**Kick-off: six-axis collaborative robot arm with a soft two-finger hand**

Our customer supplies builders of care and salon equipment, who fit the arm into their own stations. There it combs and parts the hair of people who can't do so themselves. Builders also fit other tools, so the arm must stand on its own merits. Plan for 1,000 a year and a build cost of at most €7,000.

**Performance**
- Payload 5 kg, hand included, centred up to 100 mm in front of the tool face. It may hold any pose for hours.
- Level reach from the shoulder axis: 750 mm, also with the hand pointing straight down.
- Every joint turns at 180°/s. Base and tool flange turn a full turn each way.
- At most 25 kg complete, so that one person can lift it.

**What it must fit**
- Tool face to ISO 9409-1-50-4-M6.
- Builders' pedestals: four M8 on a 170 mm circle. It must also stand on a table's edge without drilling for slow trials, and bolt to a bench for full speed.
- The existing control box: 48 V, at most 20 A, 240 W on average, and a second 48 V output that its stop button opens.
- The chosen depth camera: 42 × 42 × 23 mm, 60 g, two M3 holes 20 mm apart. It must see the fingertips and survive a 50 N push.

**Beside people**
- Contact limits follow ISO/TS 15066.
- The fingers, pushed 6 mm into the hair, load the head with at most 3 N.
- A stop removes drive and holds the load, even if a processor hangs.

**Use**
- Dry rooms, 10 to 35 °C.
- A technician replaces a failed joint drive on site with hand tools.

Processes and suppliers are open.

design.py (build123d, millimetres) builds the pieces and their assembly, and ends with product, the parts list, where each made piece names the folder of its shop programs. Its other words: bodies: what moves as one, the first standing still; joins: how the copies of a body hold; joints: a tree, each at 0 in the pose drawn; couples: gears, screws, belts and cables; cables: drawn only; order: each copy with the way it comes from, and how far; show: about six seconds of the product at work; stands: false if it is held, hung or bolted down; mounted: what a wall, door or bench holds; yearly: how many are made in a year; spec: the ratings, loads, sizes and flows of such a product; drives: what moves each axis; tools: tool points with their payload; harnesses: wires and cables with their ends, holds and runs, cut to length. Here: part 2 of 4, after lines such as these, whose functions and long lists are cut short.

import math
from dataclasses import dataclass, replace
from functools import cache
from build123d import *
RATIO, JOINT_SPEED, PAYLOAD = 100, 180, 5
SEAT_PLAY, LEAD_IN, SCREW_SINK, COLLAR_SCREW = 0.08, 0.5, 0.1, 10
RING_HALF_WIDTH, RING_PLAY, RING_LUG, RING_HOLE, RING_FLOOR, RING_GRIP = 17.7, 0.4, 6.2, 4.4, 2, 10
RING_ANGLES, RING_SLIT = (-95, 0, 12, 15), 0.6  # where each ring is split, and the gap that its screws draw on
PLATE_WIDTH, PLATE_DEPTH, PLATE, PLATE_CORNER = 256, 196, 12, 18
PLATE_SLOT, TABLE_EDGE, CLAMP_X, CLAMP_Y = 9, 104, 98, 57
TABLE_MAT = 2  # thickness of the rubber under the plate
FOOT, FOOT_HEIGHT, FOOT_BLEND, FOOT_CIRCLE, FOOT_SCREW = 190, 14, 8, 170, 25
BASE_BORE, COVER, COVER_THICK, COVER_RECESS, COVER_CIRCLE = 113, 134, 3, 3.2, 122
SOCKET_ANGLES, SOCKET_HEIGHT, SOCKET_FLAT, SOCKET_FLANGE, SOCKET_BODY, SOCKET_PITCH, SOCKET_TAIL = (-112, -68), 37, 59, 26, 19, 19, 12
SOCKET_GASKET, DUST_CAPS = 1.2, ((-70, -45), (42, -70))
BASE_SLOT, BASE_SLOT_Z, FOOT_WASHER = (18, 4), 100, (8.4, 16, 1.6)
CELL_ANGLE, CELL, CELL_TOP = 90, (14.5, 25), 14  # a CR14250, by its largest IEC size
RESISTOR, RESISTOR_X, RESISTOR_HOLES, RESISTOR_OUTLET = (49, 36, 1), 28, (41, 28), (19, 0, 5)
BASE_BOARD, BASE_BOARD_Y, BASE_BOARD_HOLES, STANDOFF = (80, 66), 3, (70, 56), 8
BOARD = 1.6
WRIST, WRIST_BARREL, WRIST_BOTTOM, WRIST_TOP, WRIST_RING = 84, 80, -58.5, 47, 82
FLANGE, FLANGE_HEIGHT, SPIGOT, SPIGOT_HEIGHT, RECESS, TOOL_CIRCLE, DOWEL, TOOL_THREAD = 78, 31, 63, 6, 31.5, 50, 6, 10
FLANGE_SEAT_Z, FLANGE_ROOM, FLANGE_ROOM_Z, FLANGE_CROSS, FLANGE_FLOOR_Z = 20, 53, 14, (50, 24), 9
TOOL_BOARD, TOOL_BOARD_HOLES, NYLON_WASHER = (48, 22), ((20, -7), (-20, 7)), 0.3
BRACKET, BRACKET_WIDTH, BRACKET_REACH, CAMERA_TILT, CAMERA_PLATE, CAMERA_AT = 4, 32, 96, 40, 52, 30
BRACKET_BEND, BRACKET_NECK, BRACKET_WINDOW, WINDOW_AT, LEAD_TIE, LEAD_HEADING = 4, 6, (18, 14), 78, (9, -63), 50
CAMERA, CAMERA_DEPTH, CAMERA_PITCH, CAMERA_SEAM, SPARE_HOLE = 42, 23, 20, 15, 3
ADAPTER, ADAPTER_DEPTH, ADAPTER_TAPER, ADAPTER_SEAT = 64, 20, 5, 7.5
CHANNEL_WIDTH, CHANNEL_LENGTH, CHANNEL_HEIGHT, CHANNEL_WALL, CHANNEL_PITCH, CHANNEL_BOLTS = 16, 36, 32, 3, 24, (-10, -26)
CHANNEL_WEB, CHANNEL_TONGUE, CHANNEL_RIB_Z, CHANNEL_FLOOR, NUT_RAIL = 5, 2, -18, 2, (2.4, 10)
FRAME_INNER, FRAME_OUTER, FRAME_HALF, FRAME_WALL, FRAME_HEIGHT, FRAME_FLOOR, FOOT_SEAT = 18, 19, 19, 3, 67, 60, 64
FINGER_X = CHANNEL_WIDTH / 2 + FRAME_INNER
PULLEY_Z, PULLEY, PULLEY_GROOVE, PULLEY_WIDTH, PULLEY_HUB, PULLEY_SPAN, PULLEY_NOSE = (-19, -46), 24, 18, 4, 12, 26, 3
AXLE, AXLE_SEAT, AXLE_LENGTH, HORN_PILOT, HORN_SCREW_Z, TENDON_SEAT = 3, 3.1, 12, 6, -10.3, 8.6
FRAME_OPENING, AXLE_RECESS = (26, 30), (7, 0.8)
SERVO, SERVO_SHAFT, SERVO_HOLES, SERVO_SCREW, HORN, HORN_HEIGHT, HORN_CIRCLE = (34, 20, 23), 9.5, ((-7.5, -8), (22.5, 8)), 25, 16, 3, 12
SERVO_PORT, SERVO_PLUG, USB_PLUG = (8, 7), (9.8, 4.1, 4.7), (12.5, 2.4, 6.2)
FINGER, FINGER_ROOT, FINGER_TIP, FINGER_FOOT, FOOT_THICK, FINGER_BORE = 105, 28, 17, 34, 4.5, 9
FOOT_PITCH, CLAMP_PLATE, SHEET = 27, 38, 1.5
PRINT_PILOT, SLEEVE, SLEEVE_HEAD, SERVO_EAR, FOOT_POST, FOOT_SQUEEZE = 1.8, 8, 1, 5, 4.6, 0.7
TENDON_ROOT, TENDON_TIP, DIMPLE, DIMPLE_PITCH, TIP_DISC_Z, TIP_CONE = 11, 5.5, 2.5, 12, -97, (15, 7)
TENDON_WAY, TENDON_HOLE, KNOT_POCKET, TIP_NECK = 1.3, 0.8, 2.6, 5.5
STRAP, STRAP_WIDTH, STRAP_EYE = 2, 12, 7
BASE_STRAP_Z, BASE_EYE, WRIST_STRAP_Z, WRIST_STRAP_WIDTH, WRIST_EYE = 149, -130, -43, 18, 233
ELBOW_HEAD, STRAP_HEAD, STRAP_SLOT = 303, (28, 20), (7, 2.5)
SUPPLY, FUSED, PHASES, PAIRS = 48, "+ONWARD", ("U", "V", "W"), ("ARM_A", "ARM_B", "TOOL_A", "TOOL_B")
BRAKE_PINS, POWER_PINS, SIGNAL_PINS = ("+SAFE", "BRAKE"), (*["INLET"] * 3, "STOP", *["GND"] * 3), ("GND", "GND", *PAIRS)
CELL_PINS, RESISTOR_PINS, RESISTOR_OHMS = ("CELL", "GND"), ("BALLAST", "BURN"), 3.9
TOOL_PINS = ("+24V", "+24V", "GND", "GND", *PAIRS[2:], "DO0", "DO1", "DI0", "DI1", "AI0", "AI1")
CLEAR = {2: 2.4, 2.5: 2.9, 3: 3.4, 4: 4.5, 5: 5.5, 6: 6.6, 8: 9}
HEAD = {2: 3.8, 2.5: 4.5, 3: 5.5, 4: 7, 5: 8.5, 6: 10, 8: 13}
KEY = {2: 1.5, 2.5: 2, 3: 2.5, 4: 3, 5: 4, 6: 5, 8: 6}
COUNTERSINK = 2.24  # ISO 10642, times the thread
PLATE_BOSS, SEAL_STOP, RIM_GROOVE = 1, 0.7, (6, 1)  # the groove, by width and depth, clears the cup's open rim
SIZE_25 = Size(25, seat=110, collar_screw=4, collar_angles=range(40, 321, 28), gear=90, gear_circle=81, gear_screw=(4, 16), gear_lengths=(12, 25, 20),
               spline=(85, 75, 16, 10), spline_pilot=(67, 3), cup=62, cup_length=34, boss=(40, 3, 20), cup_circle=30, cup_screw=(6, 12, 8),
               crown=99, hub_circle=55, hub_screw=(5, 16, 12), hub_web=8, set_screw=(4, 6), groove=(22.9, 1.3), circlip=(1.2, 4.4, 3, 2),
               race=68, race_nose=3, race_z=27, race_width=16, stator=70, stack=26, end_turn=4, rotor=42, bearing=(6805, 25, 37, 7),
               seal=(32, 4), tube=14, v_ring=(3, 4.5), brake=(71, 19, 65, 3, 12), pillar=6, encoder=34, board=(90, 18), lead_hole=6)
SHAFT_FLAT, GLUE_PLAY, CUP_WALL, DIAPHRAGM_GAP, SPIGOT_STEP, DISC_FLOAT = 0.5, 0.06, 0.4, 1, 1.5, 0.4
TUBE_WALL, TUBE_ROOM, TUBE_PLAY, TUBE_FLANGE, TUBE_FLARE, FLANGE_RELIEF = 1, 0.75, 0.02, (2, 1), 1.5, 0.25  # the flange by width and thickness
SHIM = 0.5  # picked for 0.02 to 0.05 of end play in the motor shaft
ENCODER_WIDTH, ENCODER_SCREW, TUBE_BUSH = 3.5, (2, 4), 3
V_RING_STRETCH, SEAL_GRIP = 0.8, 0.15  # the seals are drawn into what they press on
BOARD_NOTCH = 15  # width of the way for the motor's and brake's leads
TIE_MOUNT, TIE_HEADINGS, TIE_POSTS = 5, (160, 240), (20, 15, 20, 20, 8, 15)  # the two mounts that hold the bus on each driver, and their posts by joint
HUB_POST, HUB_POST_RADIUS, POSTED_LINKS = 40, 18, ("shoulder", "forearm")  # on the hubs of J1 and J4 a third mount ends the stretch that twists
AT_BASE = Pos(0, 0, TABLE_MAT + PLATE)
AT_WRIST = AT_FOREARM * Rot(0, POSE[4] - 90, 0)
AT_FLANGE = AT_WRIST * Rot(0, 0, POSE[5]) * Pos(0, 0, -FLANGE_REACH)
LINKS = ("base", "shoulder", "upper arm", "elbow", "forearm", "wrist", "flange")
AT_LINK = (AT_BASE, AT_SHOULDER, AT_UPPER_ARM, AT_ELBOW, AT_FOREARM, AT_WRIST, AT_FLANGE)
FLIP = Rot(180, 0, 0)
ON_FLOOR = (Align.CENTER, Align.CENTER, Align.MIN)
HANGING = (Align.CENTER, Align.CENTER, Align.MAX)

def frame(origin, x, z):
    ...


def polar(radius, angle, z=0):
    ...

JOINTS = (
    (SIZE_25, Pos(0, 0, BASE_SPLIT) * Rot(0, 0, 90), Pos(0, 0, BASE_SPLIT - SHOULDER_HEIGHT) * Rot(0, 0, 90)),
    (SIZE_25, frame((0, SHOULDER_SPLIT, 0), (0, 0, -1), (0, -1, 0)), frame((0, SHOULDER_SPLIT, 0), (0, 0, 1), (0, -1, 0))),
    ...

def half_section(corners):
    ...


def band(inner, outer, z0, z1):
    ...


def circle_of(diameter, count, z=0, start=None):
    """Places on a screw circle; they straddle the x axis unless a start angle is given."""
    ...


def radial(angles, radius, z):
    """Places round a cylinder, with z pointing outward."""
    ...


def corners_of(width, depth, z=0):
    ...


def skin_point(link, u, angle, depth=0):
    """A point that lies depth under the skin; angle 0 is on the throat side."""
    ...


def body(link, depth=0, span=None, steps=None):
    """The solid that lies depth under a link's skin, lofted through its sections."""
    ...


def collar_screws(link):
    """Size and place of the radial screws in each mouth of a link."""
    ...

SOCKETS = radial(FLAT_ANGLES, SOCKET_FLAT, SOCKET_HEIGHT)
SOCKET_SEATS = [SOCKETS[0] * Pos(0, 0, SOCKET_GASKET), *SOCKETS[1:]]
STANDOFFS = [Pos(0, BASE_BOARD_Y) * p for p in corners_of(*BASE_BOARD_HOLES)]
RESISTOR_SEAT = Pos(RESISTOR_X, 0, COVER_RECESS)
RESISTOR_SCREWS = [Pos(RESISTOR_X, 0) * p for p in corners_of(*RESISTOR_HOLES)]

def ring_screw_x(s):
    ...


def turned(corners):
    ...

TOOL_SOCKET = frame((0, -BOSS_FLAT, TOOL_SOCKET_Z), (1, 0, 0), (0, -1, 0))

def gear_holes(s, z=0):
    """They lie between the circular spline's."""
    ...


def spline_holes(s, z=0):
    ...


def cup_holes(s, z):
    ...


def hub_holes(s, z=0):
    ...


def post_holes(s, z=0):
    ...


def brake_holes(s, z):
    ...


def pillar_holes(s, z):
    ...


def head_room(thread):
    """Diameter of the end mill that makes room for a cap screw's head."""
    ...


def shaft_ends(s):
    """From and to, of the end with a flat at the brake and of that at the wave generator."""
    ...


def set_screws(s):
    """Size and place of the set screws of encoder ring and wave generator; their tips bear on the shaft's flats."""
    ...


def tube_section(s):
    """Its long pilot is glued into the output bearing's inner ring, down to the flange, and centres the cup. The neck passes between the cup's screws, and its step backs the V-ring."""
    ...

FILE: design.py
@cache
def make_cable_tube(s):
    return turned(tube_section(s))


def driver_outline(s):
    outer, hole = s.board
    with BuildSketch() as outline:
        Circle(outer / 2)
        with Locations((outer / 2, 0)):
            RectangleRounded(max(outer - s.tail - 2, 12), BOARD_NOTCH, 2, mode=Mode.SUBTRACT)
        Circle(hole / 2, mode=Mode.SUBTRACT)
    return outline.sketch


def driver_holes(s):
    return [(p.position.X, -p.position.Y) for p in pillar_holes(s, 0)]


@cache
def make_driver_board(s):
    with BuildPart() as part:
        extrude(driver_outline(s), BOARD)
        with Locations(driver_holes(s)):
            Hole((s.brake[3] + 0.2) / 2)
    return part.part


# ---- Joint module, bought pieces
@cache
def make_stator(s):
    """18 slots, with a coil on each tooth."""
    depth = (s.stator - s.rotor) / 2 - 4
    with BuildPart() as part:
        revolve(band(s.rotor + 1, s.stator, s.stack_end, s.stack_top), Axis.Z)
        with Locations(circle_of(s.rotor + 3 + depth, 18, s.stack_end - s.end_turn, start=0)):
            Box(depth, s.rotor / 6.5, s.stack + 2 * s.end_turn, align=ON_FLOOR)
    return part.part


@cache
def make_rotor(s):
    """16 magnets on a steel sleeve."""
    with BuildPart() as part:
        with BuildSketch(Plane.XY.offset(s.stack_end)):
            Circle(s.rotor / 2)
            Circle(s.rotor_bore / 2, mode=Mode.SUBTRACT)
            with PolarLocations(s.rotor / 2, 16):
                Rectangle(3, 0.8, mode=Mode.SUBTRACT)
        extrude(amount=s.stack)
    return part.part


def ball_track(s, play):
    _, bore, outer, width = s.bearing
    d = bore + 0.32 * (outer - bore) + play
    return [(d, 0), (d, width / 2 - 1.2), (d + 2.4, width / 2), (d, width / 2 + 1.2), (d, width)]


@cache
def make_bearing_inner(s):
    _, bore, _, width = s.bearing
    return turned([(bore, 0, 0.3), *ball_track(s, 0), (bore, width, 0.3)])


@cache
def make_bearing_outer(s):
    _, _, outer, width = s.bearing
    track = ball_track(s, 0.1)
    return turned([(outer - 3, 0), (outer, 0, 0.3), (outer, width, 0.3), (outer - 3, width), (track[0][0], width - 0.5), *track[-2:0:-1], (track[0][0], 0.5)])


@cache
def make_shim(s):
    inner, outer = s.bearing[2] - 3, s.bearing[2] - 0.1
    return turned([(inner, 0), (outer, 0), (outer, SHIM), (inner, SHIM)])


@cache
def make_shaft_seal(s):
    """Its lip faces the gear's grease."""
    outer, lip, low, high = s.seal[0] + 2 * SEAL_GRIP, s.journal - 2 * SEAL_GRIP, s.cup_end - SEAL_STOP - s.seal[1], s.cup_end - SEAL_STOP
    return turned([(lip + 1, low + 0.3), (outer - 2, low + 0.3), (outer - 2, low), (outer, low, 0.3), (outer, high), (outer - 2, high), (outer - 2, low + 1.2), (lip + 2.4, low + 1.2),
                   (lip + 1.4, high), (lip, high), (lip, high - 0.8)])


@cache
def make_tube_seal(s):
    """A V-ring on the cable tube, with its back to the tube's step. Its lip runs on the hardened nose of the hollow shaft, and keeps the grease out of it."""
    (height, width), z = s.v_ring, s.nose
    bore, hinge, outer = s.tube - V_RING_STRETCH, s.tube + 0.7 * height, s.tube + 2 * height
    return turned([(bore, z + 0.25 * width), (hinge, z + 0.25 * width), (outer, z - SEAL_GRIP), (outer, z + 0.1 * width), (hinge + 0.4, z + 0.45 * width), (outer, z + 0.55 * width),
                   (outer - 0.7 * height, z + width), (bore, z + width)])


@cache
def make_tube_bush(s):
    """It caps the turning cable tube, so that the bus meets no metal edge."""
    bore, seat, outer, z = s.tube - 2 * TUBE_WALL, s.tube + GLUE_PLAY, s.tube + 1.2, tube_section(s)[0][1]
    return turned([(seat, z + TUBE_BUSH), (outer, z + TUBE_BUSH), (outer, z - 1.2, 0.3), (bore, z - 1.2, 0.8), (bore, z), (seat, z)])


def shaft_socket(s, low, high):
    """The bore with a flat in a part that sits on an end of the motor shaft, as a tool to subtract."""
    radius = s.shaft_end / 2
    flat = Solid.make_box(2, 2 * radius, high - low, Plane((radius - SHAFT_FLAT + 0.03, -radius, low)))
    return Solid.make_cylinder(radius, high - low, Plane((0, 0, low))).cut(flat)


@cache
def make_wave_generator(s):
    """The one-piece kind, ordered bored for the hollow shaft; cup and circular spline are as sold."""
    low, high, ((thread, length), spot) = shaft_ends(s)[1][0], s.spline_top - 0.5, set_screws(s)[1]
    major = s.cup / 2 - CUP_WALL - 0.1
    with BuildPart() as part:
        with BuildSketch(Plane.XY.offset(low)):
            Ellipse(major, major - s.cup / RATIO)
        extrude(amount=high - low)
        revolve(band(0.78 * s.cup, 0.88 * s.cup, high - 1, high), Axis.Z, mode=Mode.SUBTRACT)  # ball track of the flexible bearing
        revolve(band(0, s.shaft_end + 2 * length, high, s.generator_top), Axis.Z)
        add(shaft_socket(s, low, s.generator_top), mode=Mode.SUBTRACT)
        with Locations(spot):
            Hole(thread / 2, length + 1)
    return part.part


@cache
def make_circlip(s):
    """As it sits in its groove, with the gap over the shaft's flat."""
    radius, (thickness, lug, back, hole) = s.groove[0] / 2, s.circlip
    eyes = [(radius + lug / 2 - 0.2, side * (lug + 1) / 2) for side in (-1, 1)]
    with BuildPart() as part:
        with BuildSketch(Plane.XY.offset(s.generator_top)):
            with Locations((-back / 4, 0)):
                Circle(radius + 0.75 * back)
            with Locations(eyes):
                RectangleRounded(lug + 0.4, lug, 1)
                Circle(hole / 2, mode=Mode.SUBTRACT)
            Circle(radius, mode=Mode.SUBTRACT)
            Rectangle(radius + 2 * lug, 1.2, align=(Align.MIN, Align.CENTER), mode=Mode.SUBTRACT)
        extrude(amount=thickness)
    return part.part


@cache
def make_flexspline(s):
    (boss, thickness, bore), z, inner, bottom = s.boss, s.race_z, s.cup - 2 * CUP_WALL, s.race_z - DIAPHRAGM_GAP
    with BuildPart() as part:
        revolve(half_section([(inner, s.cup_end), (s.cup, s.cup_end), (s.cup, bottom, 0.5), (boss, bottom), (boss, z), (bore, z, 0.2), (bore, z - thickness),
                              (boss, z - thickness), (boss, bottom - CUP_WALL), (inner, bottom - CUP_WALL, 0.3)]), Axis.Z)
        with Locations(cup_holes(s, z)):
            Hole(CLEAR[s.cup_screw[0]] / 2, thickness + 1)
    return part.part


@cache
def make_circular_spline(s):
    inner, outer, pilot, top = s.cup + 0.2, s.spline[0] - 0.02, s.spline_pilot[0], s.spline_top + s.spline_pilot[1]
    with BuildPart() as part:
        revolve(half_section([(inner, s.cup_end), (outer, s.cup_end, 0.3), (outer, s.spline_top, 0.3), (pilot, s.spline_top), (pilot, top, 0.3), (inner, top)]), Axis.Z)
        with Locations(spline_holes(s, s.spline_top)):
            Hole(CLEAR[s.gear_screw[0]] / 2)
    return part.part


@cache
def make_roller_outer(s):
    thread, outer, step, z = s.gear_screw[0], s.gear - 0.02, s.gear - 2.02, s.race_z + SPIGOT_STEP
    with BuildPart() as part:
        revolve(half_section([(s.race + 0.1, s.race_z), (step, s.race_z, 0.3), (step, z), (outer, z), (outer, s.race_top), (s.race + 0.1, s.race_top)]), Axis.Z)
        with Locations(gear_holes(s, s.race_top)):
            CounterBoreHole(CLEAR[thread] / 2, (HEAD[thread] + 0.4) / 2, s.race_top - s.race_seat)
    return part.part


def roller_threads(s):
    """Thread, depth and places of the tapped holes in the output bearing's inner ring: for the hub, and for the cup."""
    return [(thread, length - 1, places) for (thread, length, _), places in ((s.hub_screw, hub_holes(s, s.hub_face)), (s.cup_screw, cup_holes(s, s.race_z)))]


@cache
def make_roller_inner(s):
    bore, outer = s.boss[2], s.race - 0.02
    with BuildPart() as part:
        revolve(half_section([(bore, s.race_z), (outer, s.race_z), (outer, s.hub_face, 0.3), (bore, s.hub_face, 0.3)]), Axis.Z)
        for thread, depth, places in roller_threads(s):
            with Locations(places):
                Hole(thread / 2, depth)
    return part.part


@cache
def make_brake(s):
    """Coil, springs, armature and end plate; the disc runs in the slot between the last two."""
    outer, _, circle, thread, _ = s.brake
    bore, pilot, slot = s.shaft_end + 5, s.bearing[2] - 3.04, circle - 8
    with BuildPart() as part:
        revolve(half_section([(bore, s.brake_end), (outer, s.brake_end, 0.3), (outer, s.back), (pilot, s.back), (pilot, s.back + 1), (bore, s.back + 1),
                              (bore, s.brake_end + 4), (slot, s.brake_end + 4), (slot, s.brake_end + 2), (bore, s.brake_end + 2)]), Axis.Z)
        with Locations(brake_holes(s, s.brake_end)):
            CounterBoreHole(CLEAR[thread] / 2, (outer - circle + 1) / 2, s.brake_seat - s.brake_end)
        with Locations(pillar_holes(s, s.brake_end)):
            Hole(thread / 2, 6)
    return part.part


@cache
def make_brake_disc(s):
    """It floats on the shaft's flat, between the encoder ring and a shoulder."""
    hub, disc, z = s.shaft_end + 4, s.brake[2] - 9, s.brake_end
    low, high = z - 0.5 + DISC_FLOAT, s.back + 1 - DISC_FLOAT
    with BuildPart() as part:
        revolve(half_section([(0, low), (hub, low), (hub, z + 2.15), (disc, z + 2.15), (disc, z + 3.85), (hub, z + 3.85), (hub, high), (0, high)]), Axis.Z)
        add(shaft_socket(s, low, high), mode=Mode.SUBTRACT)
    return part.part


@cache
def make_encoder_ring(s):
    low, ((thread, length), spot) = shaft_ends(s)[0][0], set_screws(s)[0]
    with BuildPart() as part:
        revolve(band(0, s.encoder, low, low + ENCODER_WIDTH), Axis.Z)
        add(shaft_socket(s, low, s.brake_end), mode=Mode.SUBTRACT)
        with Locations(spot):
            Hole(thread / 2, 2 * length)
    return part.part


@cache
def make_pillar(thread, length):
    with BuildPart() as part:
        with BuildSketch():
            RegularPolygon((thread + 2) / 2, 6, major_radius=False)
        extrude(amount=length)
        Cylinder(thread / 2, 5, align=HANGING)
        with Locations((0, 0, length)):
            Hole(thread / 2, length - 0.8)
    return part.part


@cache
def make_tie_mount(thread):
    """The cable tie passes through it, over the head of its screw."""
    with BuildPart() as part:
        Cylinder(thread + 1, TIE_MOUNT, align=ON_FLOOR)
        with Locations((0, 0, TIE_MOUNT)):
            CounterBoreHole(thread / 2 + 0.1, thread, TIE_MOUNT - 1)
        with Locations((0, 0, TIE_MOUNT - 1.4)):
            Box(2.6, 4 * thread, 1.2, mode=Mode.SUBTRACT)
    return part.part


# ---- Hand
CAMERA_SLOPE = Pos(0, -BRACKET_REACH, 0) * Rot(CAMERA_TILT, 0, 0)
CAMERA_SEAT = CAMERA_SLOPE * Pos(0, -CAMERA_AT, -BRACKET)
CAMERA_HOLES = [Pos(0, side * CAMERA_PITCH / 2) for side in (-1, 1)]
CAMERA_PORT = frame((CAMERA / 2, 0, -9), (0, 1, 0), (1, 0, 0))
FINGER_MODULES = [Rot(0, 0, turn) * Pos(FINGER_X, 0, -ADAPTER_DEPTH) for turn in (0, 180)]
# Where the two servos sit on a frame: z points out of the frame, x along the servo's case
SERVO_SEATS = [frame((0, -FRAME_HALF, PULLEY_Z[0]), (1, 0, 0), (0, -1, 0)), frame((FRAME_OUTER, 0, PULLEY_Z[1]), (0, 1, 0), (1, 0, 0))]
DIAGONALS = (45, 135, 225, 315)
TENDON_LEAN = math.degrees(math.atan((TENDON_ROOT - TENDON_TIP) / -TIP_DISC_Z))
TENDON_WAYS = [Rot(0, 0, a) * Pos(TENDON_ROOT, 0, 0) * Rot(0, TENDON_LEAN, 0) for a in DIAGONALS]
TENDON_ENDS = circle_of(2 * TENDON_TIP, 4, start=DIAGONALS[0])
PULLEY_NEAR = -HORN_HEIGHT - PULLEY_NOSE
PULLEY_FAR = PULLEY_NEAR - PULLEY_SPAN
TENDON_CLAMPS = [radial([90], TENDON_SEAT, z)[0] for z in (PULLEY_NEAR - PULLEY_WIDTH + 1, PULLEY_FAR + PULLEY_WIDTH - 1)]
# On the outside of the wall across from each servo, with z pointing out: a pin there carries the pulley's far end
AXLE_SEATS = [seat * Pos(0, 0, -across) * FLIP for seat, across in zip(SERVO_SEATS, (2 * FRAME_HALF, FRAME_INNER + FRAME_OUTER))]
LEAD_MOUNT = Pos(*LEAD_TIE) * Rot(0, 0, LEAD_HEADING)
BEND_SETBACK = (BRACKET_BEND + BRACKET) * math.tan(math.radians(CAMERA_TILT / 2))


def bracket_arm(length):
    with BuildSketch() as outline:
        Circle(ADAPTER / 2)
        Rectangle(BRACKET_WIDTH, length, align=(Align.CENTER, Align.MAX))
        Circle(RECESS / 2 + 0.15, mode=Mode.SUBTRACT)
        with PolarLocations(TOOL_CIRCLE / 2, 4, 45):
            Circle(SLEEVE / 2 + 0.25, mode=Mode.SUBTRACT)
        with Locations((0, -TOOL_CIRCLE / 2)):
            Circle(DOWEL / 2 + 0.15, mode=Mode.SUBTRACT)
        with Locations((0, -WINDOW_AT)):
            RectangleRounded(*BRACKET_WINDOW, 2, mode=Mode.SUBTRACT)  # for the servo lead
    return outline.sketch


def bracket_plate():
    """The camera's plate, from the end of the bend."""
    with BuildSketch() as outline:
        with Locations((0, -BEND_SETBACK)):
            Rectangle(BRACKET_WIDTH, CAMERA_AT, align=(Align.CENTER, Align.MAX))
        with Locations((0, -BRACKET_NECK)):
            RectangleRounded(CAMERA, CAMERA_PLATE - BRACKET_NECK, 4, align=(Align.CENTER, Align.MAX))
        with Locations([Pos(0, -CAMERA_AT) * p for p in CAMERA_HOLES]):
            Circle(CLEAR[3] / 2, mode=Mode.SUBTRACT)
        with Locations([Pos(0, -CAMERA_AT) * Rot(0, 0, 90) * p for p in CAMERA_HOLES]):
            Circle(SPARE_HOLE / 2, mode=Mode.SUBTRACT)
    return outline.sketch


def make_camera_bracket():
    """Bent sheet, since plastic so thin wouldn't bear a knock on the camera."""
    start = BRACKET_REACH - BEND_SETBACK
    with BuildPart() as part:
        extrude(bracket_arm(start), -BRACKET)
        revolve(part.faces().sort_by(Axis.Y)[0], Axis((0, -start, -BRACKET - BRACKET_BEND), (1, 0, 0)), CAMERA_TILT)
        extrude(CAMERA_SLOPE * bracket_plate(), -BRACKET)
        with Locations(LEAD_MOUNT):
            Hole(3 / 2, BRACKET)  # M3
    return part.part


def make_camera():
    with BuildPart() as part:
        with BuildSketch():
            RectangleRounded(CAMERA, CAMERA, 7)
        extrude(amount=-CAMERA_DEPTH)
        with BuildSketch(Plane.XY.offset(-CAMERA_DEPTH)):
            RectangleRounded(CAMERA - 3, CAMERA - 3, 5.5)
        extrude(amount=1, mode=Mode.SUBTRACT)
        with BuildSketch(Plane.XY.offset(-CAMERA_SEAM)):
            RectangleRounded(CAMERA + 1, CAMERA + 1, 7.5)
            RectangleRounded(CAMERA - 0.6, CAMERA - 0.6, 6.7, mode=Mode.SUBTRACT)
        extrude(amount=0.4, mode=Mode.SUBTRACT)  # seam of the case
        with Locations(CAMERA_HOLES):
            Hole(3 / 2, 4.5)
        with Locations(frame((-CAMERA / 2, 0, -9), (0, 1, 0), (-1, 0, 0))):
            Hole(6.35 / 2, 6)  # 1/4-20
        with Locations(CAMERA_PORT):
            Box(*USB_PLUG, align=HANGING, mode=Mode.SUBTRACT)  # micro USB 3
    return part.part


def make_camera_glass():
    with BuildPart() as part:
        with BuildSketch(Plane.XY.offset(-CAMERA_DEPTH)):
            RectangleRounded(CAMERA - 3, CAMERA - 3, 5.5)
        extrude(amount=1)
    return part.part


def make_usb_plug():
    with BuildPart() as part:
        with BuildSketch():
            with Locations((0, 5)):
                RectangleRounded(16, 18, 3)
        extrude(amount=10)
        Box(*USB_PLUG, align=HANGING)
    return part.part


def make_hand_adapter():
    pilot = RECESS - 0.3
    with BuildPart() as part:
        revolve(half_section([(0, -ADAPTER_DEPTH), (ADAPTER, -ADAPTER_DEPTH, ADAPTER_TAPER), (ADAPTER, -BRACKET), (pilot, -BRACKET), (pilot, 4, 0.8), (0, 4)]), Axis.Z)
        with Locations([p * FLIP for p in circle_of(TOOL_CIRCLE, 4, -ADAPTER_DEPTH)]):
            CounterBoreHole(SLEEVE / 2 + 0.15, (HEAD[6] + 0.8) / 2, ADAPTER_DEPTH - ADAPTER_SEAT + SLEEVE_HEAD)
            Box(HEAD[6], HEAD[6] + 0.8, ADAPTER_TAPER, align=(Align.MIN, Align.CENTER, Align.MAX), mode=Mode.SUBTRACT)
        with Locations((0, -TOOL_CIRCLE / 2, -BRACKET)):
            Hole(DOWEL / 2 + 0.1, 10.3 - BRACKET)
        with Locations([(0, side * CHANNEL_PITCH / 2, -ADAPTER_DEPTH) for side in (-1, 1)]):
            Hole(5 / 2, 10)  # for M4 inserts
        with Locations([(side * (CHANNEL_WIDTH - CHANNEL_WALL) / 2, 0, -ADAPTER_DEPTH) for side in (-1, 1)]):
            Box(CHANNEL_WALL + 0.3, CHANNEL_LENGTH + 0.3, CHANNEL_TONGUE + 0.5, align=ON_FLOOR, mode=Mode.SUBTRACT)
    return part.part


def make_hand_channel():
    """Its walls run on as tongues into the adapter. The nuts slide in between rails, which keep them from turning."""
    inside = CHANNEL_WIDTH - 2 * CHANNEL_WALL
    rails = [(side * (inside - NUT_RAIL[0]) / 2, z) for side in (-1, 1) for z in CHANNEL_BOLTS]
    with BuildPart() as part:
        with BuildSketch(Plane.XZ):
            with Locations([(side * (inside + CHANNEL_WALL) / 2, CHANNEL_TONGUE) for side in (-1, 1)]):
                Rectangle(CHANNEL_WALL, CHANNEL_HEIGHT + CHANNEL_TONGUE, align=(Align.CENTER, Align.MAX))
            Rectangle(inside, CHANNEL_WEB, align=(Align.CENTER, Align.MAX))
            with Locations((0, CHANNEL_RIB_Z)):
                Rectangle(inside, CHANNEL_WALL)
            with Locations((0, CHANNEL_FLOOR / 2 - CHANNEL_HEIGHT)):
                Rectangle(inside, CHANNEL_FLOOR)
            with Locations(rails):
                Rectangle(*NUT_RAIL)
        extrude(amount=CHANNEL_LENGTH / 2, both=True)
        fillet(part.edges().filter_by(Axis.X).group_by(Axis.Z)[0], 0.8)
        chamfer(part.edges().group_by(Axis.Z)[-1], LEAD_IN)
        with Locations([(x, 3.3, z) for x, z in rails]):
            Box(NUT_RAIL[0], CHANNEL_LENGTH, 5.8, align=(Align.CENTER, Align.MAX, Align.CENTER), mode=Mode.SUBTRACT)
        with Locations([Pos(0, side * CHANNEL_PITCH / 2, -CHANNEL_HEIGHT) * FLIP for side in (-1, 1)]):
            CounterBoreHole(CLEAR[4] / 2, head_room(4) / 2, CHANNEL_HEIGHT - CHANNEL_WEB)
        with Locations([Pos(0, 0, z) * Rot(0, 90, 0) for z in CHANNEL_BOLTS]):
            Hole(CLEAR[3] / 2)
    return part.part

def make_finger_frame():
    """Open toward the adapter: each servo slides down its arch with the pulley on its horn."""
    width, middle, arch = FRAME_INNER + FRAME_OUTER, (FRAME_OUTER - FRAME_INNER) / 2, HORN + 1
    with BuildPart() as part:
        with Locations((middle, 0, 0)):
            Box(width, 2 * FRAME_HALF, FRAME_HEIGHT, align=HANGING)
            Box(width - 2 * FRAME_WALL, 2 * (FRAME_HALF - FRAME_WALL), FRAME_FLOOR, align=HANGING, mode=Mode.SUBTRACT)
        with Locations((0, 0, -FOOT_SEAT)):
            Box(FINGER_FOOT, FINGER_FOOT, FOOT_THICK, align=HANGING, mode=Mode.SUBTRACT)
            with GridLocations(FOOT_PITCH, FOOT_PITCH, 2, 2):
                Cylinder(FOOT_POST / 2, FOOT_THICK, align=HANGING)  # posts that the clamp plate seats on
        with Locations([(side * (PULLEY_SPAN - PULLEY_WIDTH) / 2, 0, PULLEY_Z[1]) for side in (-1, 1)]):
            Box(PULLEY_WIDTH + 1, 3 * FRAME_HALF, PULLEY, mode=Mode.SUBTRACT)  # windows to thread the tendons
        with Locations((0, 0, PULLEY_Z[1] + PULLEY / 2 - 1)):
            Box(8, 3 * FRAME_HALF, 2, mode=Mode.SUBTRACT)  # slots for cable ties
        with Locations([Pos(-FRAME_INNER, 0, z) * Rot(0, 90, 0) for z in CHANNEL_BOLTS]):
            Hole(CLEAR[3] / 2, FRAME_WALL)
        with Locations((FRAME_OUTER, 0, 0)):
            Box(2 * FRAME_WALL, *FRAME_OPENING, align=HANGING, mode=Mode.SUBTRACT)
        with Locations((FRAME_OUTER, 0, 1.5 - FRAME_FLOOR)):
            Box(2 * FRAME_WALL, 8, 2, mode=Mode.SUBTRACT)
        for seat, axle, z in zip(SERVO_SEATS, AXLE_SEATS, PULLEY_Z):
            boss = (axle.position - seat.position).length + PULLEY_FAR - 0.5
            with Locations(axle):
                Cylinder(AXLE + 1, boss, align=HANGING)
                CounterBoreHole(AXLE_SEAT / 2, AXLE_RECESS[0] / 2, AXLE_RECESS[1], boss)
            with BuildSketch(Plane(seat)):
                with Locations((SERVO_HOLES[1][0] - 1, 0)):
                    Rectangle(9, SERVO[1] + 3)  # ear for the servo's far screw
                with Locations(SERVO_HOLES[0]):
                    Circle(FOOT_POST / 2)
            extrude(amount=-SERVO_EAR)
            with Locations([seat * Pos(*spot) for spot in SERVO_HOLES]):
                Hole(PRINT_PILOT / 2, SERVO_EAR)
            with BuildSketch(Plane(seat)):
                SlotCenterPoint((0, -z), (0, 0), arch)
            extrude(amount=-FRAME_WALL, mode=Mode.SUBTRACT)
        with BuildSketch(Plane.XY.offset(-FRAME_FLOOR)):
            Circle(FINGER_BORE / 2)
            with PolarLocations(TENDON_ROOT, 4, 45):
                Circle(2.5)
            with GridLocations(FOOT_PITCH, FOOT_PITCH, 2, 2):
                Circle(PRINT_PILOT / 2)
        extrude(amount=FRAME_FLOOR - FOOT_SEAT - FOOT_THICK, mode=Mode.SUBTRACT)
    return part.part


def make_servo():
    length, width, depth = SERVO
    with BuildPart() as part:
        with BuildSketch():
            with Locations((length / 2 - SERVO_SHAFT, 0)):
                RectangleRounded(length, width, 1.5)
        extrude(amount=depth)
        Hole(6.1 / 2, 4)
        with Locations((length / 2 - SERVO_SHAFT, 0, depth)):
            with GridLocations(length - 4, width - 4, 2, 2):
                CounterBoreHole(2.3 / 2, 5.4 / 2, depth + SERVO_EAR - SERVO_SCREW)
        with Locations([(SERVO_PORT[0], side * SERVO_PORT[1], depth) for side in (-1, 1)]):
            Box(*SERVO_PLUG, align=HANGING, mode=Mode.SUBTRACT)  # JST EH 3
    return part.part


def make_servo_horn():
    with BuildPart() as part:
        revolve(half_section([(0, 1.2 - HORN_HEIGHT), (HORN_PILOT, 1.2 - HORN_HEIGHT), (HORN_PILOT, -HORN_HEIGHT), (HORN, -HORN_HEIGHT), (HORN, -0.2), (6, -0.2), (6, 3.9), (0, 3.9)]), Axis.Z)
        with Locations(circle_of(HORN_CIRCLE, 4)):
            Hole(2 / 2, HORN_HEIGHT)  # M2
    return part.part


def make_pulley():
    """Two grooved discs on one hub: one winds a tendon in as the other pays its partner out. Each tendon is drawn tight, and clamped under a screw of its own."""
    near, far, pilot = PULLEY_NEAR, PULLEY_FAR, HORN_PILOT - 0.2

    def rim(z):
        return [(PULLEY, z), (PULLEY, z + 0.6), (PULLEY_GROOVE, z + PULLEY_WIDTH / 2), (PULLEY, z + PULLEY_WIDTH - 0.6), (PULLEY, z + PULLEY_WIDTH)]

    with BuildPart() as part:
        revolve(half_section([(0, far), *rim(far), (PULLEY_HUB, far + PULLEY_WIDTH), (PULLEY_HUB, near - PULLEY_WIDTH), *rim(near - PULLEY_WIDTH),
                              (HORN, near), (HORN, -HORN_HEIGHT), (pilot, -HORN_HEIGHT), (pilot, 1 - HORN_HEIGHT, 0.3), (0, 1 - HORN_HEIGHT)]), Axis.Z)
        with Locations(TENDON_CLAMPS):
            Box(5, 5.6, TENDON_SEAT, align=HANGING)
            Box(5, 2 * PULLEY_WIDTH, PULLEY_WIDTH, align=ON_FLOOR, mode=Mode.SUBTRACT)
            Hole(PRINT_PILOT / 2, TENDON_SEAT - 1)
        with Locations([p * FLIP for p in circle_of(HORN_CIRCLE, 4, far)]):
            CounterBoreHole(CLEAR[2] / 2, (HEAD[2] + 0.5) / 2, HORN_SCREW_Z - far)
        with Locations((0, 0, far)):
            Hole((AXLE + 0.3) / 2, AXLE_LENGTH / 2)
    return part.part


def tendon_way(spot):
    """The room that a core wire leaves, from the foot down to the tip disc."""
    wire = spot * Solid.make_cylinder(TENDON_WAY / 2, FINGER + 10, Plane((0, 0, -FINGER)))
    return wire.split(Plane.XY.offset(TIP_DISC_Z))


def make_finger():
    """The silicone runs through the tip disc into a soft point that hides the knots.
    It is drawn as moulded: its foot thicker than the room that the clamp plate leaves it, and its length before the tendons are drawn up"""
    under = TIP_DISC_Z - SHEET
    with BuildPart() as part:
        with Locations((0, 0, FOOT_SQUEEZE)):
            Box(FINGER_FOOT, FINGER_FOOT, FOOT_THICK + FOOT_SQUEEZE, align=HANGING)
        revolve(half_section([(0, -FINGER), (TIP_CONE[1], -FINGER, 0.8), (TIP_CONE[0], under), (TIP_NECK, under), (TIP_NECK, TIP_DISC_Z), (FINGER_TIP, TIP_DISC_Z),
                              (FINGER_ROOT, -FOOT_THICK), (0, -FOOT_THICK)]), Axis.Z)
        revolve(half_section([(0, FOOT_SQUEEZE), (0, -0.7 * FINGER), (FINGER_BORE - 3, -0.7 * FINGER, 1), (FINGER_BORE, FOOT_SQUEEZE)]), Axis.Z, mode=Mode.SUBTRACT)
        with GridLocations(FOOT_PITCH, FOOT_PITCH, 2, 2):
            Hole(FOOT_POST / 2, FOOT_THICK)
        add([tendon_way(spot) for spot in TENDON_WAYS], mode=Mode.SUBTRACT)
        with Locations([p * Pos(0, 0, under) for p in TENDON_ENDS]):
            Cylinder(KNOT_POCKET / 2, FINGER + under, align=HANGING, mode=Mode.SUBTRACT)
        for z in range(DIMPLE_PITCH, -TIP_DISC_Z - 5, DIMPLE_PITCH):
            with Locations(radial(DIAGONALS, (FINGER_ROOT + (FINGER_ROOT - FINGER_TIP) * (z - FOOT_THICK) / (TIP_DISC_Z + FOOT_THICK)) / 2, -z)):
                Hole(DIMPLE / 2, 1)
    return part.part


def make_clamp_plate():
    with BuildPart() as part:
        with BuildSketch():
            RectangleRounded(CLAMP_PLATE - 2, CLAMP_PLATE, 1)
            Circle(FINGER_ROOT / 2 + 0.25, mode=Mode.SUBTRACT)
            with GridLocations(FOOT_PITCH, FOOT_PITCH, 2, 2):
                Circle(2.4 / 2, mode=Mode.SUBTRACT)
        extrude(amount=SHEET)
    return part.part


def make_tip_disc():
    with BuildPart() as part:
        with BuildSketch():
            Circle(FINGER_TIP / 2)
            Circle(TIP_NECK / 2, mode=Mode.SUBTRACT)
            with Locations(TENDON_ENDS):
                Circle(TENDON_HOLE / 2, mode=Mode.SUBTRACT)  # half as wide as a knot
        extrude(amount=SHEET)
    return part.part


# ---- Hook-and-loop straps; each has a loop round the outer leads
def round_eye(diameter, angle):
    return Pos(polar(diameter / 2 + STRAP + STRAP_EYE / 2 - 0.5, angle))


def link_eye(link, span, angle):
    u, lift = sum(span) / 2, -STRAP - STRAP_EYE / 2 - 0.2
    return Plane(skin_point(link, u, angle, lift), z_dir=skin_point(link, u + 0.05, angle, lift) - skin_point(link, u - 0.05, angle, lift)).location


def make_round_strap(diameter, width, angle, branch=None):
    """branch: the place of a barrel that the strap dips under."""
    eye, outer = round_eye(diameter, angle), diameter + 2 * STRAP
    with BuildPart() as part:
        revolve(half_section([(diameter, 0), (diameter + 0.8, -width / 2), (outer, -width / 2, 0.5), (outer, width / 2, 0.5), (diameter + 0.8, width / 2)]), Axis.Z)
        with Locations(eye):
            Cylinder(STRAP_EYE / 2 + 1.2, width)
            Hole(STRAP_EYE / 2)
        if branch:
            with Locations(branch):
                Cylinder(WRIST_BARREL / 2 + 0.2, diameter, align=ON_FLOOR, mode=Mode.SUBTRACT)
    return part.part


def make_link_strap(link, span, angle, head=None):
    """head: the angle at which the strap's oval head shows, with its slot."""
    u = sum(span) / 2
    with BuildPart() as part:
        if head:
            spot = skin_point(link, u, head)
            seat = Plane(spot, x_dir=skin_point(link, u, head + 0.01) - spot, z_dir=skin_point(link, u, head, -1) - spot)
            patch = Face.make_surface_from_array_of_points([[skin_point(link, u + i / 10, head + 8 * j, -0.3) for j in range(-3, 4)] for i in range(-3, 4)])
            extrude(patch, STRAP / 2, dir=seat.z_dir)
            with BuildSketch(seat):
                Ellipse(STRAP_HEAD[0] / 2, STRAP_HEAD[1] / 2)
                with Locations((0, -STRAP_WIDTH / 2 - 0.5)):
                    SlotOverall(*STRAP_SLOT, mode=Mode.SUBTRACT)
            extrude(amount=4 * STRAP, both=True, mode=Mode.INTERSECT)
        add(body(link, -STRAP, span, 2))
        add(body(link, -0.05, (span[0] - 0.1, span[1] + 0.1), 4), mode=Mode.SUBTRACT)
        with Locations(link_eye(link, span, angle)):
            Cylinder(STRAP_EYE / 2 + 1.2, STRAP_WIDTH - 4)
            Hole(STRAP_EYE / 2, STRAP_WIDTH / 2 - 1.5)
    return part.part


# ---- Standard parts
def keyed_screw(corners, key, top, depth):
    with BuildPart() as part:
        revolve(half_section(corners), Axis.Z)
        with BuildSketch(Plane.XY.offset(top)):
            RegularPolygon(key / 2, 6, major_radius=False)
        extrude(amount=-depth, mode=Mode.SUBTRACT)
    return part.part


@cache
def make_cap_screw(d, length):
    return keyed_screw([(0, -length), (d, -length, 0.12 * d), (d, 0), (HEAD[d], 0), (HEAD[d], d, 0.09 * d), (0, d)], KEY[d], d, 0.55 * d)


@cache
def make_sunk_screw(d, length):
    return keyed_screw([(0, -length), (d, -length, 0.1 * d), (d, (1 - COUNTERSINK) * d / 2), (COUNTERSINK * d, 0), (0, 0)], KEY[d] - 0.5, 0, 0.44 * d)


@cache
def make_button_screw(d, length):
    return keyed_screw([(0, -length), (d, -length, 0.12 * d), (d, 0), (1.9 * d, 0), (1.9 * d, 0.08 * d), (1.55 * d, 0.33 * d), (0.9 * d, 0.55 * d), (0, 0.55 * d)], KEY[d] - 0.5, 0.55 * d, 0.33 * d)


@cache
def make_set_screw(d, length):
    return keyed_screw([(0, -length), (d, -length, 0.15 * d), (d, 0), (0, 0)], d / 2, 0, 0.5 * d)


@cache
def make_tapping_screw(length):
    with BuildPart() as part:
        revolve(half_section([(0, -length), (0.4, -length), (2.2, 1.8 - length), (2.2, 0), (4.2, 0), (4.2, 1.8, 0.7), (0, 1.8)]), Axis.Z)
        with Locations(Pos(0, 0, 1.8), Pos(0, 0, 1.8) * Rot(0, 0, 90)):
            Box(2.2, 0.5, 1, align=HANGING, mode=Mode.SUBTRACT)
    return part.part


@cache
def make_nut():
    with BuildPart() as part:
        with BuildSketch():
            RegularPolygon(5.5 / 2, 6, major_radius=False)
            Circle(3 / 2, mode=Mode.SUBTRACT)
        extrude(amount=2.4)
        revolve(half_section([(3, 2.4), (5.2, 2.4), (5.2, 4, 0.4), (3, 4)]), Axis.Z)  # collar with the nylon ring
    return part.part


@cache
def make_standoff():
    return turned([(3, 0), (4.2, 0), (4.2, STANDOFF), (3, STANDOFF)])


@cache
def make_insert():
    return turned([(4, -8), (5, -8), (5, 0), (4, 0)])


@cache
def make_sleeve():
    return turned([(6.4, 0), (HEAD[6] + 0.4, 0), (HEAD[6] + 0.4, SLEEVE_HEAD), (SLEEVE, SLEEVE_HEAD), (SLEEVE, ADAPTER_SEAT), (6.4, ADAPTER_SEAT)])


@cache
def make_lead_bush(hole):
    return turned([(hole - 0.8, -3.2), (hole - GLUE_PLAY, -3.2), (hole - GLUE_PLAY, 0), (hole + 1.5, 0), (hole + 1.5, 0.6), (hole - 0.8, 0.6, 0.4)])


@cache
def make_washer(bore, outer, thickness):
    return turned([(bore, 0), (outer, 0), (outer, thickness), (bore, thickness)])


@cache
def make_dowel(d, length):
    return turned([(0, 0), (d, 0, 0.1 * d), (d, length, 0.1 * d), (0, length)])


# ---- Where every copy lies, what joins it, and when it is put in
PLACES, BODIES, JOINS = {}, {"base": []}, []
ON_BOARD = [AT_LINK[k] * home * Pos(0, 0, s.board_z - BOARD) * FLIP for k, (s, home, _) in enumerate(JOINTS)]
TOOL_MOUNT = AT_FLANGE * Pos(*TOOL_BOARD_HOLES[1], FLANGE_FLOOR_Z + NYLON_WASHER + BOARD) * Rot(0, 0, 90)


def place(piece, moves_with, *spots):
    """Notes copies of a piece on a body, and gives their names."""
    names = [f"{piece}-{len(PLACES.get(piece, ())) + k + 1}" for k in range(len(spots))]
    PLACES.setdefault(piece, []).extend(spots)
    BODIES.setdefault(moves_with, []).extend(names)
    return names


def join(some, others, how):
    JOINS.extend([a, b, how] for a in some for b in others)


def at(spot, *point):
    return [round(v, 3) for v in (spot * Pos(*point or (0, 0, 0))).position]


def way(spot, *direction):
    return [round(v, 6) for v in (spot * Pos(*direction or (0, 0, 1))).position - spot.position]


def put(names, spot=None, travel=40):
    """A step in which the copies come down the z axis of spot."""
    return {"put": names, "from": way(spot), "travel": travel} if spot else {"put": names}


def group(name, steps, spot, travel):
    return [{"group": name, "steps": steps}, put(["@" + name], spot, travel)]


def screw_name(head, thread, length, *_):
    return f"{head} screw M{thread}x{length}"


def screw_in(piece, moves_with, spots):
    return [put(place(piece, moves_with, spot), spot, 12) for spot in spots]


def tie_mounts(k):
    """Where the mounts of the incoming and the outgoing bus stand on driver k, with x along the bus."""
    return [ON_BOARD[k] * Pos(x, y, TIE_POSTS[k]) * Rot(0, 0, heading) for (x, y), heading in zip(driver_holes(JOINTS[k][0]), TIE_HEADINGS)]


def build_module(k):
    """The copies of joint k's module, and the steps that build it."""
    (s, home, out), fixed, turning, rotor = JOINTS[k], LINKS[k], LINKS[k + 1], f"J{k + 1} rotor"
    front, out = AT_LINK[k] * home, AT_LINK[k + 1] * out
    rear, m = front * FLIP, {"Housing": place(f"Housing {s.label}", fixed, front), "Output hub": place(f"Output hub {s.label}", turning, out)}
    for moves_with, spot, kinds in ((fixed, front, ("Stator", "Bearing plate", "Shaft seal", "Circular spline", "Gear spacer", "Output bearing outer", "Brake")),
                                    (rotor, front, ("Motor shaft", "Rotor", "Wave generator", "Circlip", "Brake disc", "Encoder ring")),
                                    (turning, out, ("Flexspline", "Output bearing inner", "Cable tube", "Tube seal", "Tube bush"))):
        m.update({kind: place(f"{kind} {s.name}", moves_with, spot * Pos(0, 0, s.ahead)) for kind in kinds})
    seats = [front * Pos(0, 0, z) for z in (s.wall - s.bearing[3], s.front_bearing)]
    inner, outer = place(f"Bearing {s.bearing[0]} inner", rotor, *seats), place(f"Bearing {s.bearing[0]} outer", fixed, *seats)
    shim = place(f"Shim {s.name}", fixed, seats[0] * Pos(0, 0, -SHIM))
    m["Board"] = place(f"Driver board {s.board[0]}", fixed, front * Pos(0, 0, s.board_z) * FLIP)
    plate_screws, spline_screws, race_screws = (place(screw_name("Cap", s.gear_screw[0], length), fixed, *[front * p for p in holes])
                                                for length, holes in zip(s.gear_lengths, (gear_holes(s, s.plate_seat), spline_holes(s, s.spline_seat), gear_holes(s, s.race_seat))))
    cup_screws = place(screw_name("Cap", *s.cup_screw), turning, *[out * p for p in cup_holes(s, s.race_z - s.boss[1])])
    hub_screws = place(screw_name("Cap", *s.hub_screw), turning, *[out * p for p in hub_holes(s, s.hub_seat)])
    lock_encoder, lock_generator = (screw_in(screw_name("Set", *screw), rotor, [front * spot]) for screw, spot in set_screws(s))
    brake_screws = place(screw_name("Cap", *s.brake[3:]), fixed, *[front * p for p in brake_holes(s, s.brake_seat)])
    pillars = place(f"Pillar M{s.brake[3]}", fixed, *[front * p for p in pillar_holes(s, s.brake_end)])
    *feet, third = pillar_holes(s, s.board_z - BOARD)
    posts = place(f"Post M{s.brake[3]}x{TIE_POSTS[k]}", fixed, *[front * p for p in feet])
    m["Mounts"] = place(f"Tie mount M{s.brake[3]}", fixed, *tie_mounts(k))
    m["Board screws"] = place(screw_name("Button", s.brake[3], 5), fixed, front * third, *[p * Pos(0, 0, 1) for p in tie_mounts(k)])
    stand = ((f"Post M3x{HUB_POST}", 0), ("Tie mount M3", HUB_POST), ("Button screw M3x5", HUB_POST + 1)) if turning in POSTED_LINKS else ()
    m["Hub tie"] = {piece: place(piece, turning, out * post_holes(s, s.hub_top + z)[0]) for piece, z in stand}
    outlet = front * radial([0], s.tail / 2, s.lead_z)[0]
    bush = place(f"Lead bush {s.lead_hole}", fixed, outlet)
    ring = place("Wrist ring", fixed, front) if turning == "wrist" else []
    for a, b, how in ((m["Stator"], m["Housing"], "glue"), (m["Rotor"], m["Motor shaft"], "glue"), (inner, m["Motor shaft"], "press"), (m["Shaft seal"], m["Bearing plate"], "press"),
                      (m["Circlip"], m["Motor shaft"], "snap"), (m["Cable tube"], m["Output bearing inner"] + m["Tube bush"], "glue"), (ring, m["Housing"], "glue"),
                      (bush, m["Housing"], "glue"), (m["Tube seal"], m["Cable tube"], "press")):
        join(a, b, how)
    m["steps"] = [
        put(m["Housing"]), put(bush, outlet), put(m["Stator"], front, 60), put(shim, front, 70),
        *group(f"J{k + 1} shaft", [put(m["Motor shaft"]), put(m["Rotor"], rear, 60), put([inner[0], outer[0]], rear), put([inner[1], outer[1]], front),
                                   *group(f"J{k + 1} plate", [put(m["Bearing plate"]), put(m["Shaft seal"], rear)], front, 50),
                                   put(m["Wave generator"], front), put(m["Circlip"], front), *lock_generator], front, 90),
        put(plate_screws, front), put(m["Circular spline"], front), put(m["Gear spacer"], front), put(spline_screws, front, 50),
        *group(f"J{k + 1} cup", [put(m["Output bearing outer"] + m["Output bearing inner"]), put(m["Cable tube"], front, 140), put(m["Flexspline"], rear, 120),
                                 put(cup_screws, rear, 50), put(m["Tube seal"], rear, 110)], front, 140),
        put(race_screws, front), *[put([r], front) for r in ring],
        put(m["Output hub"], front, 60), put(hub_screws, front), *[put(names, front) for names in m["Hub tie"].values()],
        put(m["Brake"] + m["Brake disc"], rear), put(brake_screws, rear), put(m["Encoder ring"], rear), *lock_encoder, put(m["Tube bush"], rear),
        put(pillars, rear), put(m["Board"], rear), put(posts, rear), put(m["Mounts"], rear), put(m["Board screws"], rear)]
    return m


def build_base():
    def on_base(piece, *spots):
        return place(piece, "base", *[AT_BASE * p for p in spots])

    cover, board_z = Pos(0, 0, COVER_RECESS - COVER_THICK), COVER_RECESS - COVER_THICK + STANDOFF
    plate, standoffs = on_base("Base cover", cover), on_base("Standoff", *[cover * p for p in STANDOFFS])
    join(standoffs, plate, "press")
    return [
        put(on_base("Base", Pos())), put(on_base("Socket gasket", SOCKETS[0]), SOCKETS[0]),
        put(on_base("Power socket", SOCKET_SEATS[0]), SOCKETS[0]), put(on_base("Signal socket", SOCKET_SEATS[1]), SOCKETS[1]),
        put(on_base("Cell holder", SOCKETS[2]) + on_base("Cell contact", SOCKETS[2]), SOCKETS[2]),
        *screw_in("Button screw M3x8", "base", [AT_BASE * seat * p for seat in SOCKET_SEATS for p in corners_of(SOCKET_PITCH, SOCKET_PITCH, 3)]), *fit_module(0),
        *group("base cover", [put(plate), put(standoffs, FLIP), put(on_base("Braking resistor", RESISTOR_SEAT), AT_BASE),
                              put(on_base("Button screw M3x4", *[p * Pos(0, 0, COVER_RECESS + RESISTOR[2]) for p in RESISTOR_SCREWS]), AT_BASE),
                              put(on_base("Base board", Pos(0, BASE_BOARD_Y, board_z)), AT_BASE),
                              put(on_base("Button screw M3x5", *[p * Pos(0, 0, board_z + BOARD) for p in STANDOFFS]), AT_BASE)], FLIP, 40),
        put(on_base("Sunk screw M3x8", *[cover * p * FLIP for p in circle_of(COVER_CIRCLE, 4)]), FLIP),
        put(place("Table plate", "base", Pos(0, 0, TABLE_MAT)), FLIP), put(on_base("Washer M8", *circle_of(FOOT_CIRCLE, 4, FOOT_HEIGHT)), AT_BASE),
        put(on_base(screw_name("Cap", 8, FOOT_SCREW), *circle_of(FOOT_CIRCLE, 4, FOOT_HEIGHT + FOOT_WASHER[2])), AT_BASE),
        put(on_base("Cell", SOCKETS[2] * Pos(0, 0, CELL_TOP) * FLIP), SOCKETS[2]), put(on_base("Cell cap", SOCKETS[2]), SOCKETS[2])]


def fit_module(k):
    """The module goes into the mouth of its link."""
    (s, home, _), fixed = JOINTS[k], LINKS[k]
    screw = screw_name("Sunk", s.collar_screw, COLLAR_SCREW + 2 * (fixed == "wrist"))
    return group(f"J{k + 1} module", MODULES[k]["steps"], AT_LINK[k] * home, 110) + screw_in(screw, fixed, [AT_LINK[k] * p for p in collar_screws(fixed)[-1][1]])


def fit_link(k):
    """The next link goes over the module's hub, and the ring closes over both screw circles."""
    (s, home, _), fixed, turning = JOINTS[k], LINKS[k], LINKS[k + 1]
    front, screw, steps = AT_LINK[k] * home, screw_name("Sunk", s.collar_screw, COLLAR_SCREW), []
    link = place({"wrist": "Wrist housing", "flange": "Tool flange"}.get(turning, turning.capitalize()), turning, AT_LINK[k + 1])
    if turning == "flange":
        posts = [AT_FLANGE * Pos(x, y, FLANGE_FLOOR_Z) for x, y in TOOL_BOARD_HOLES]
        steps += group("flange", [put(link), put(place("Tool socket", turning, AT_FLANGE * TOOL_SOCKET), AT_FLANGE * TOOL_SOCKET),
                                  put(place("Nylon washer", turning, *posts), AT_FLANGE), put(place("Tool board", turning, AT_FLANGE * Pos(0, 0, FLANGE_FLOOR_Z + NYLON_WASHER)), AT_FLANGE),
                                  put(place("Tie mount M2", turning, TOOL_MOUNT), AT_FLANGE), *screw_in("Cap screw M2x6", turning, [TOOL_MOUNT * Pos(0, 0, 1)]),
                                  *screw_in("Cap screw M2x5", turning, [posts[0] * Pos(0, 0, NYLON_WASHER + BOARD)])], front, 40)
    else:
        steps.append(put(link, front, 70))
    steps += screw_in(screw, turning, [AT_LINK[k + 1] * p for p in collar_screws(turning)[0][1]])
    if k < len(RING_ANGLES):
        spots = [front * Rot(0, 0, RING_ANGLES[k] + turn) for turn in (0, 180)]
        halves = place(f"Ring half {s.shell}", fixed, *spots)
        join(halves, [fixed.capitalize() + "-1"], "clamp")
        steps += [put([half], spot * Rot(-90, 0, 0), 70) for half, spot in zip(halves, spots)]
        steps += screw_in("Tapping screw 9.5", fixed, [spot * Pos(ring_screw_x(s), RING_FLOOR, 0) * Rot(-90, 0, 0) for spot in spots])
    return steps


def build_finger(k):
    """The copies of one finger module, the steps that fit its servos, and those that fit its finger."""
    spot, f = AT_FLANGE * FINGER_MODULES[k], {"bodies": ("flange", f"finger {k + 1}", f"finger tip {k + 1}"), "servo": [], "horn": [], "pulley": [], "drives": []}
    root = spot * Pos(0, 0, -FOOT_SEAT)
    for n, seat in enumerate(spot * p for p in SERVO_SEATS):
        name = f"pulley {2 * k + n + 1}"
        servo, horn, pulley = place("Servo", "flange", seat), place("Servo horn", name, seat), place("Pulley", name, seat)
        screws = place("Cap screw M2x10", name, *[seat * p * FLIP for p in circle_of(HORN_CIRCLE, 4, HORN_SCREW_Z)])
        clamps, axle = screw_in("Tapping screw 6.5", name, [seat * p for p in TENDON_CLAMPS]), spot * AXLE_SEATS[n]
        pin = place("Pulley pin", "flange", axle * Pos(0, 0, 2 - AXLE_LENGTH))
        join(pin, [f"Finger frame-{k + 1}"], "glue")
        fitting = [*group(name, [put(servo + horn), put(pulley, seat * FLIP), put(screws, seat * FLIP), *clamps], spot, 70),
                   put(place(f"Tapping screw {SERVO_SCREW}", "flange", *[seat * Pos(x, y, SERVO_SCREW - SERVO_EAR) for x, y in SERVO_HOLES]), seat),
                   {"put": pin, "path": [way(axle, 0, 0, AXLE_LENGTH - 1), way(spot, 0, 0, -60)]}]
        f["drives"] = fitting + f["drives"]  # the deeper one first
        f["servo"], f["horn"], f["pulley"] = f["servo"] + servo, f["horn"] + horn, f["pulley"] + pulley
    f["finger"], f["tip"], f["root"] = place("Finger", f["bodies"][1], root), place("Tip disc", f["bodies"][2], root * Pos(0, 0, TIP_DISC_Z - SHEET)), root
    join(f["finger"], f["tip"], "overmould")
    f["steps"] = [*group(f"finger {k + 1}", [put(f["tip"]), put(f["finger"], root)], root * FLIP, 40),
                  put(place("Clamp plate", "flange", root * Pos(0, 0, -FOOT_THICK - SHEET)), root * FLIP, 120),
                  put(place("Tapping screw 9.5", "flange", *[root * p * FLIP for p in corners_of(FOOT_PITCH, FOOT_PITCH, -FOOT_THICK - SHEET)]), root * FLIP)]
    return f


def build_hand():
    def on_flange(piece, *spots):
        return place(piece, "flange", *[AT_FLANGE * p for p in spots])

    below, ends = AT_FLANGE * FLIP, [Pos(0, side * CHANNEL_PITCH / 2, -ADAPTER_DEPTH) * FLIP for side in (-1, 1)]
    dowel, adapter, inserts = on_flange("Dowel", Pos(0, -TOOL_CIRCLE / 2, DOWEL - 16)), on_flange("Hand adapter", Pos()), on_flange("Insert", *ends)
    join(inserts, adapter, "press")  # knurled, and melted in
    bracket = [put(on_flange("Camera bracket", Pos())), put(on_flange("Tie mount M3", LEAD_MOUNT), AT_FLANGE), put(on_flange("Button screw M3x5", LEAD_MOUNT * Pos(0, 0, 1)), AT_FLANGE)]
    palm = [put(on_flange("Hand channel", Pos(0, 0, -ADAPTER_DEPTH)))]
    for spot in FINGER_MODULES:
        bolts = [spot * Pos(FRAME_WALL - FRAME_INNER, 0, z) * Rot(0, 90, 0) for z in CHANNEL_BOLTS]
        palm += [put(on_flange("Finger frame", spot), AT_FLANGE * bolts[0]), put(on_flange("Nut M3", *[p * Pos(0, 0, -FRAME_WALL - CHANNEL_WALL) * FLIP * Rot(0, 0, 30) for p in bolts]), AT_FLANGE * Rot(90, 0, 0)),
                 put(on_flange("Button screw M3x10", *bolts), AT_FLANGE * bolts[0], 50)]
    return [put(dowel, below), *group("bracket", bracket, below, 40), *group("adapter", [put(adapter), put(inserts, below)], below, 40),
            put(on_flange("Sleeve", *circle_of(TOOL_CIRCLE, 4, -ADAPTER_SEAT)), below),
            put(on_flange("Cap screw M6x16", *[p * FLIP for p in circle_of(TOOL_CIRCLE, 4, -ADAPTER_SEAT)]), below),
            *group("palm", palm + [step for f in FINGERS for step in f["drives"]] + [step for f in FINGERS for step in f["steps"]], below, 40),
            put(on_flange("Cap screw M4x12", *[p * Pos(0, 0, CHANNEL_WEB) for p in ends]), below, 180),
            put(on_flange("Camera", CAMERA_SEAT) + on_flange("Camera glass", CAMERA_SEAT), AT_FLANGE * CAMERA_SEAT * FLIP, 20),
            put(on_flange("Button screw M3x8", *[CAMERA_SEAT * p * Pos(0, 0, BRACKET) for p in CAMERA_HOLES]), AT_FLANGE * CAMERA_SEAT)]


def build_trim():
    clamps = place("Table clamp", "base", *[Pos(side * CLAMP_X, CLAMP_Y, TABLE_MAT + PLATE) for side in (-1, 1)])
    caps, cap = place("Dust cap", "base", *[AT_BASE * Pos(x, y, FOOT_HEIGHT) for x, y in DUST_CAPS]), place("Wrist cap", "wrist", AT_WRIST * Pos(0, 0, WRIST_TOP))
    join(caps, ["Base-1"], "rests")
    join(cap, ["Wrist housing-1"], "snap")
    mat = place("Table mat", "base", Pos())
    steps = [put(cap, AT_WRIST), put(mat, FLIP), put(clamps, Rot(-90, 0, 0), 70), put(caps, AT_BASE)]
    port = AT_FLANGE * CAMERA_SEAT * CAMERA_PORT
    steps.append(put(place("USB plug", "flange", port), port, 12))
    join(["USB plug-1"], ["Camera-1"], "press")  # plugged in, and held by the socket's springs
    for link, holder, spot in (("base", f"Ring half {SIZE_25.shell}", Pos(0, 0, BASE_STRAP_Z)), ("elbow", "Elbow", Pos()), ("forearm", "Forearm", Pos()), ("wrist", "Wrist housing", Pos(0, 0, WRIST_STRAP_Z))):
        strap = place(link.capitalize() + " strap", link, AT_LINK[LINKS.index(link)] * spot)
        join(strap, [holder + "-1"], "tie")  # wrapped round, and closed by its hooks and loops
        steps.append({"put": strap, "in_place": "tied"})
    return steps


MODULES = [build_module(k) for k in range(6)]
FINGERS = [build_finger(k) for k in range(2)]
ORDER = build_base() + fit_link(0) + [step for k in range(1, 6) for step in fit_module(k) + fit_link(k)] + build_hand() + build_trim()

# ---- Wiring
# +48V, 5 A in use and 20 A at most, which is what the control box gives: power socket > 20 A fuse on the base board > bus, from driver to driver through the hollow shafts.
#   At rated torque and full speed the axes take 11.8, 11.8, 5.6, 2.7, 1.1 and 1.1 A; lifting 5 kg at full reach and speed takes 13 A, and the planner keeps the sum within 20.
#   To J3 each pole has four AWG20 wires and 5 A contacts. J3's 10 A fuse feeds two of them, J4's 5 A fuse two AWG24 with 3 A contacts, and J6's 1 A fuse the tool board.
#   The control box takes back the energy of braking. Should that way open, a chopper on the base board holds the bus between 52 and 54.5 V:
#   +48V > 5 A slow fuse > resistor with thermal fuse on the base cover > transistor > GND. It takes 700 W, and J1 and J2 together return 640 W at rated torque.
#   At peak torque they return 940 W, so above 54.5 V a comparator on the base board opens +SAFE, until a restart.
# +SAFE, 48 V, 0.8 A: two stop relays in series in the control box > STOP pin > 1.5 A fuse > the comparator's transistor > bus. It alone feeds the brake coils and the 12 V of the gate drivers.
#   The stop button opens it and the +48V contactor. No turning motor can feed it, so all bridges go dead and all brakes close, whatever the processors do.
# BACKUP, 3 V, 26 uA: lithium cell under a screw cap at the back of the base > base board > bus. With the arm off, each driver's counter still follows the motor's turns
#   by two magnetic latches at the encoder ring, for four years. It watches the cell, and has a capacitor for 20 minutes without it. A lost count is found again at the index holes;
#   each driver stores its angle when the brake closes, which tells the whole turn of J1, J4 and J6.
# Each driver makes 3.3 V from +48V for its logic, angle sensor and thermistor. Its socket J3 feeds the motor, which it limits to the joint's peak torque, and J4 the brake.
# The arm carries no mains. The screws of the power socket's metal flange earth the base through its cable's screen.
# 24 V, 0.5 A: tool board > tool socket. One RS-485 pair reaches the drivers and ends in 120 ohms on the tool board, the other reaches the tool socket.
# 5 V, 8 A for the four servos (1.4 A at rated torque, 7.2 A all stalled, when 2 m of AWG18 leave them 4.4 V), and 5 V, 0.7 A for the camera:
#   they come with their data in leads that are strapped to the outside of the arm. Each servo has a branch and a plug of its own.
HARNESSES = []
COLOURS = dict(zip(("INLET", "STOP", "+48V", "+24V", "GND", "BACKUP", *BRAKE_PINS, *PAIRS, *PHASES, *TOOL_PINS[6:], "CELL", *RESISTOR_PINS),
                   "red orange red red black violet orange blue green yellow blue white brown orange grey grey pink violet orange brown green red red brown".split()))
BOARDS = ["Base board-1", *[m["Board"][0] for m in MODULES], "Tool board-1"]
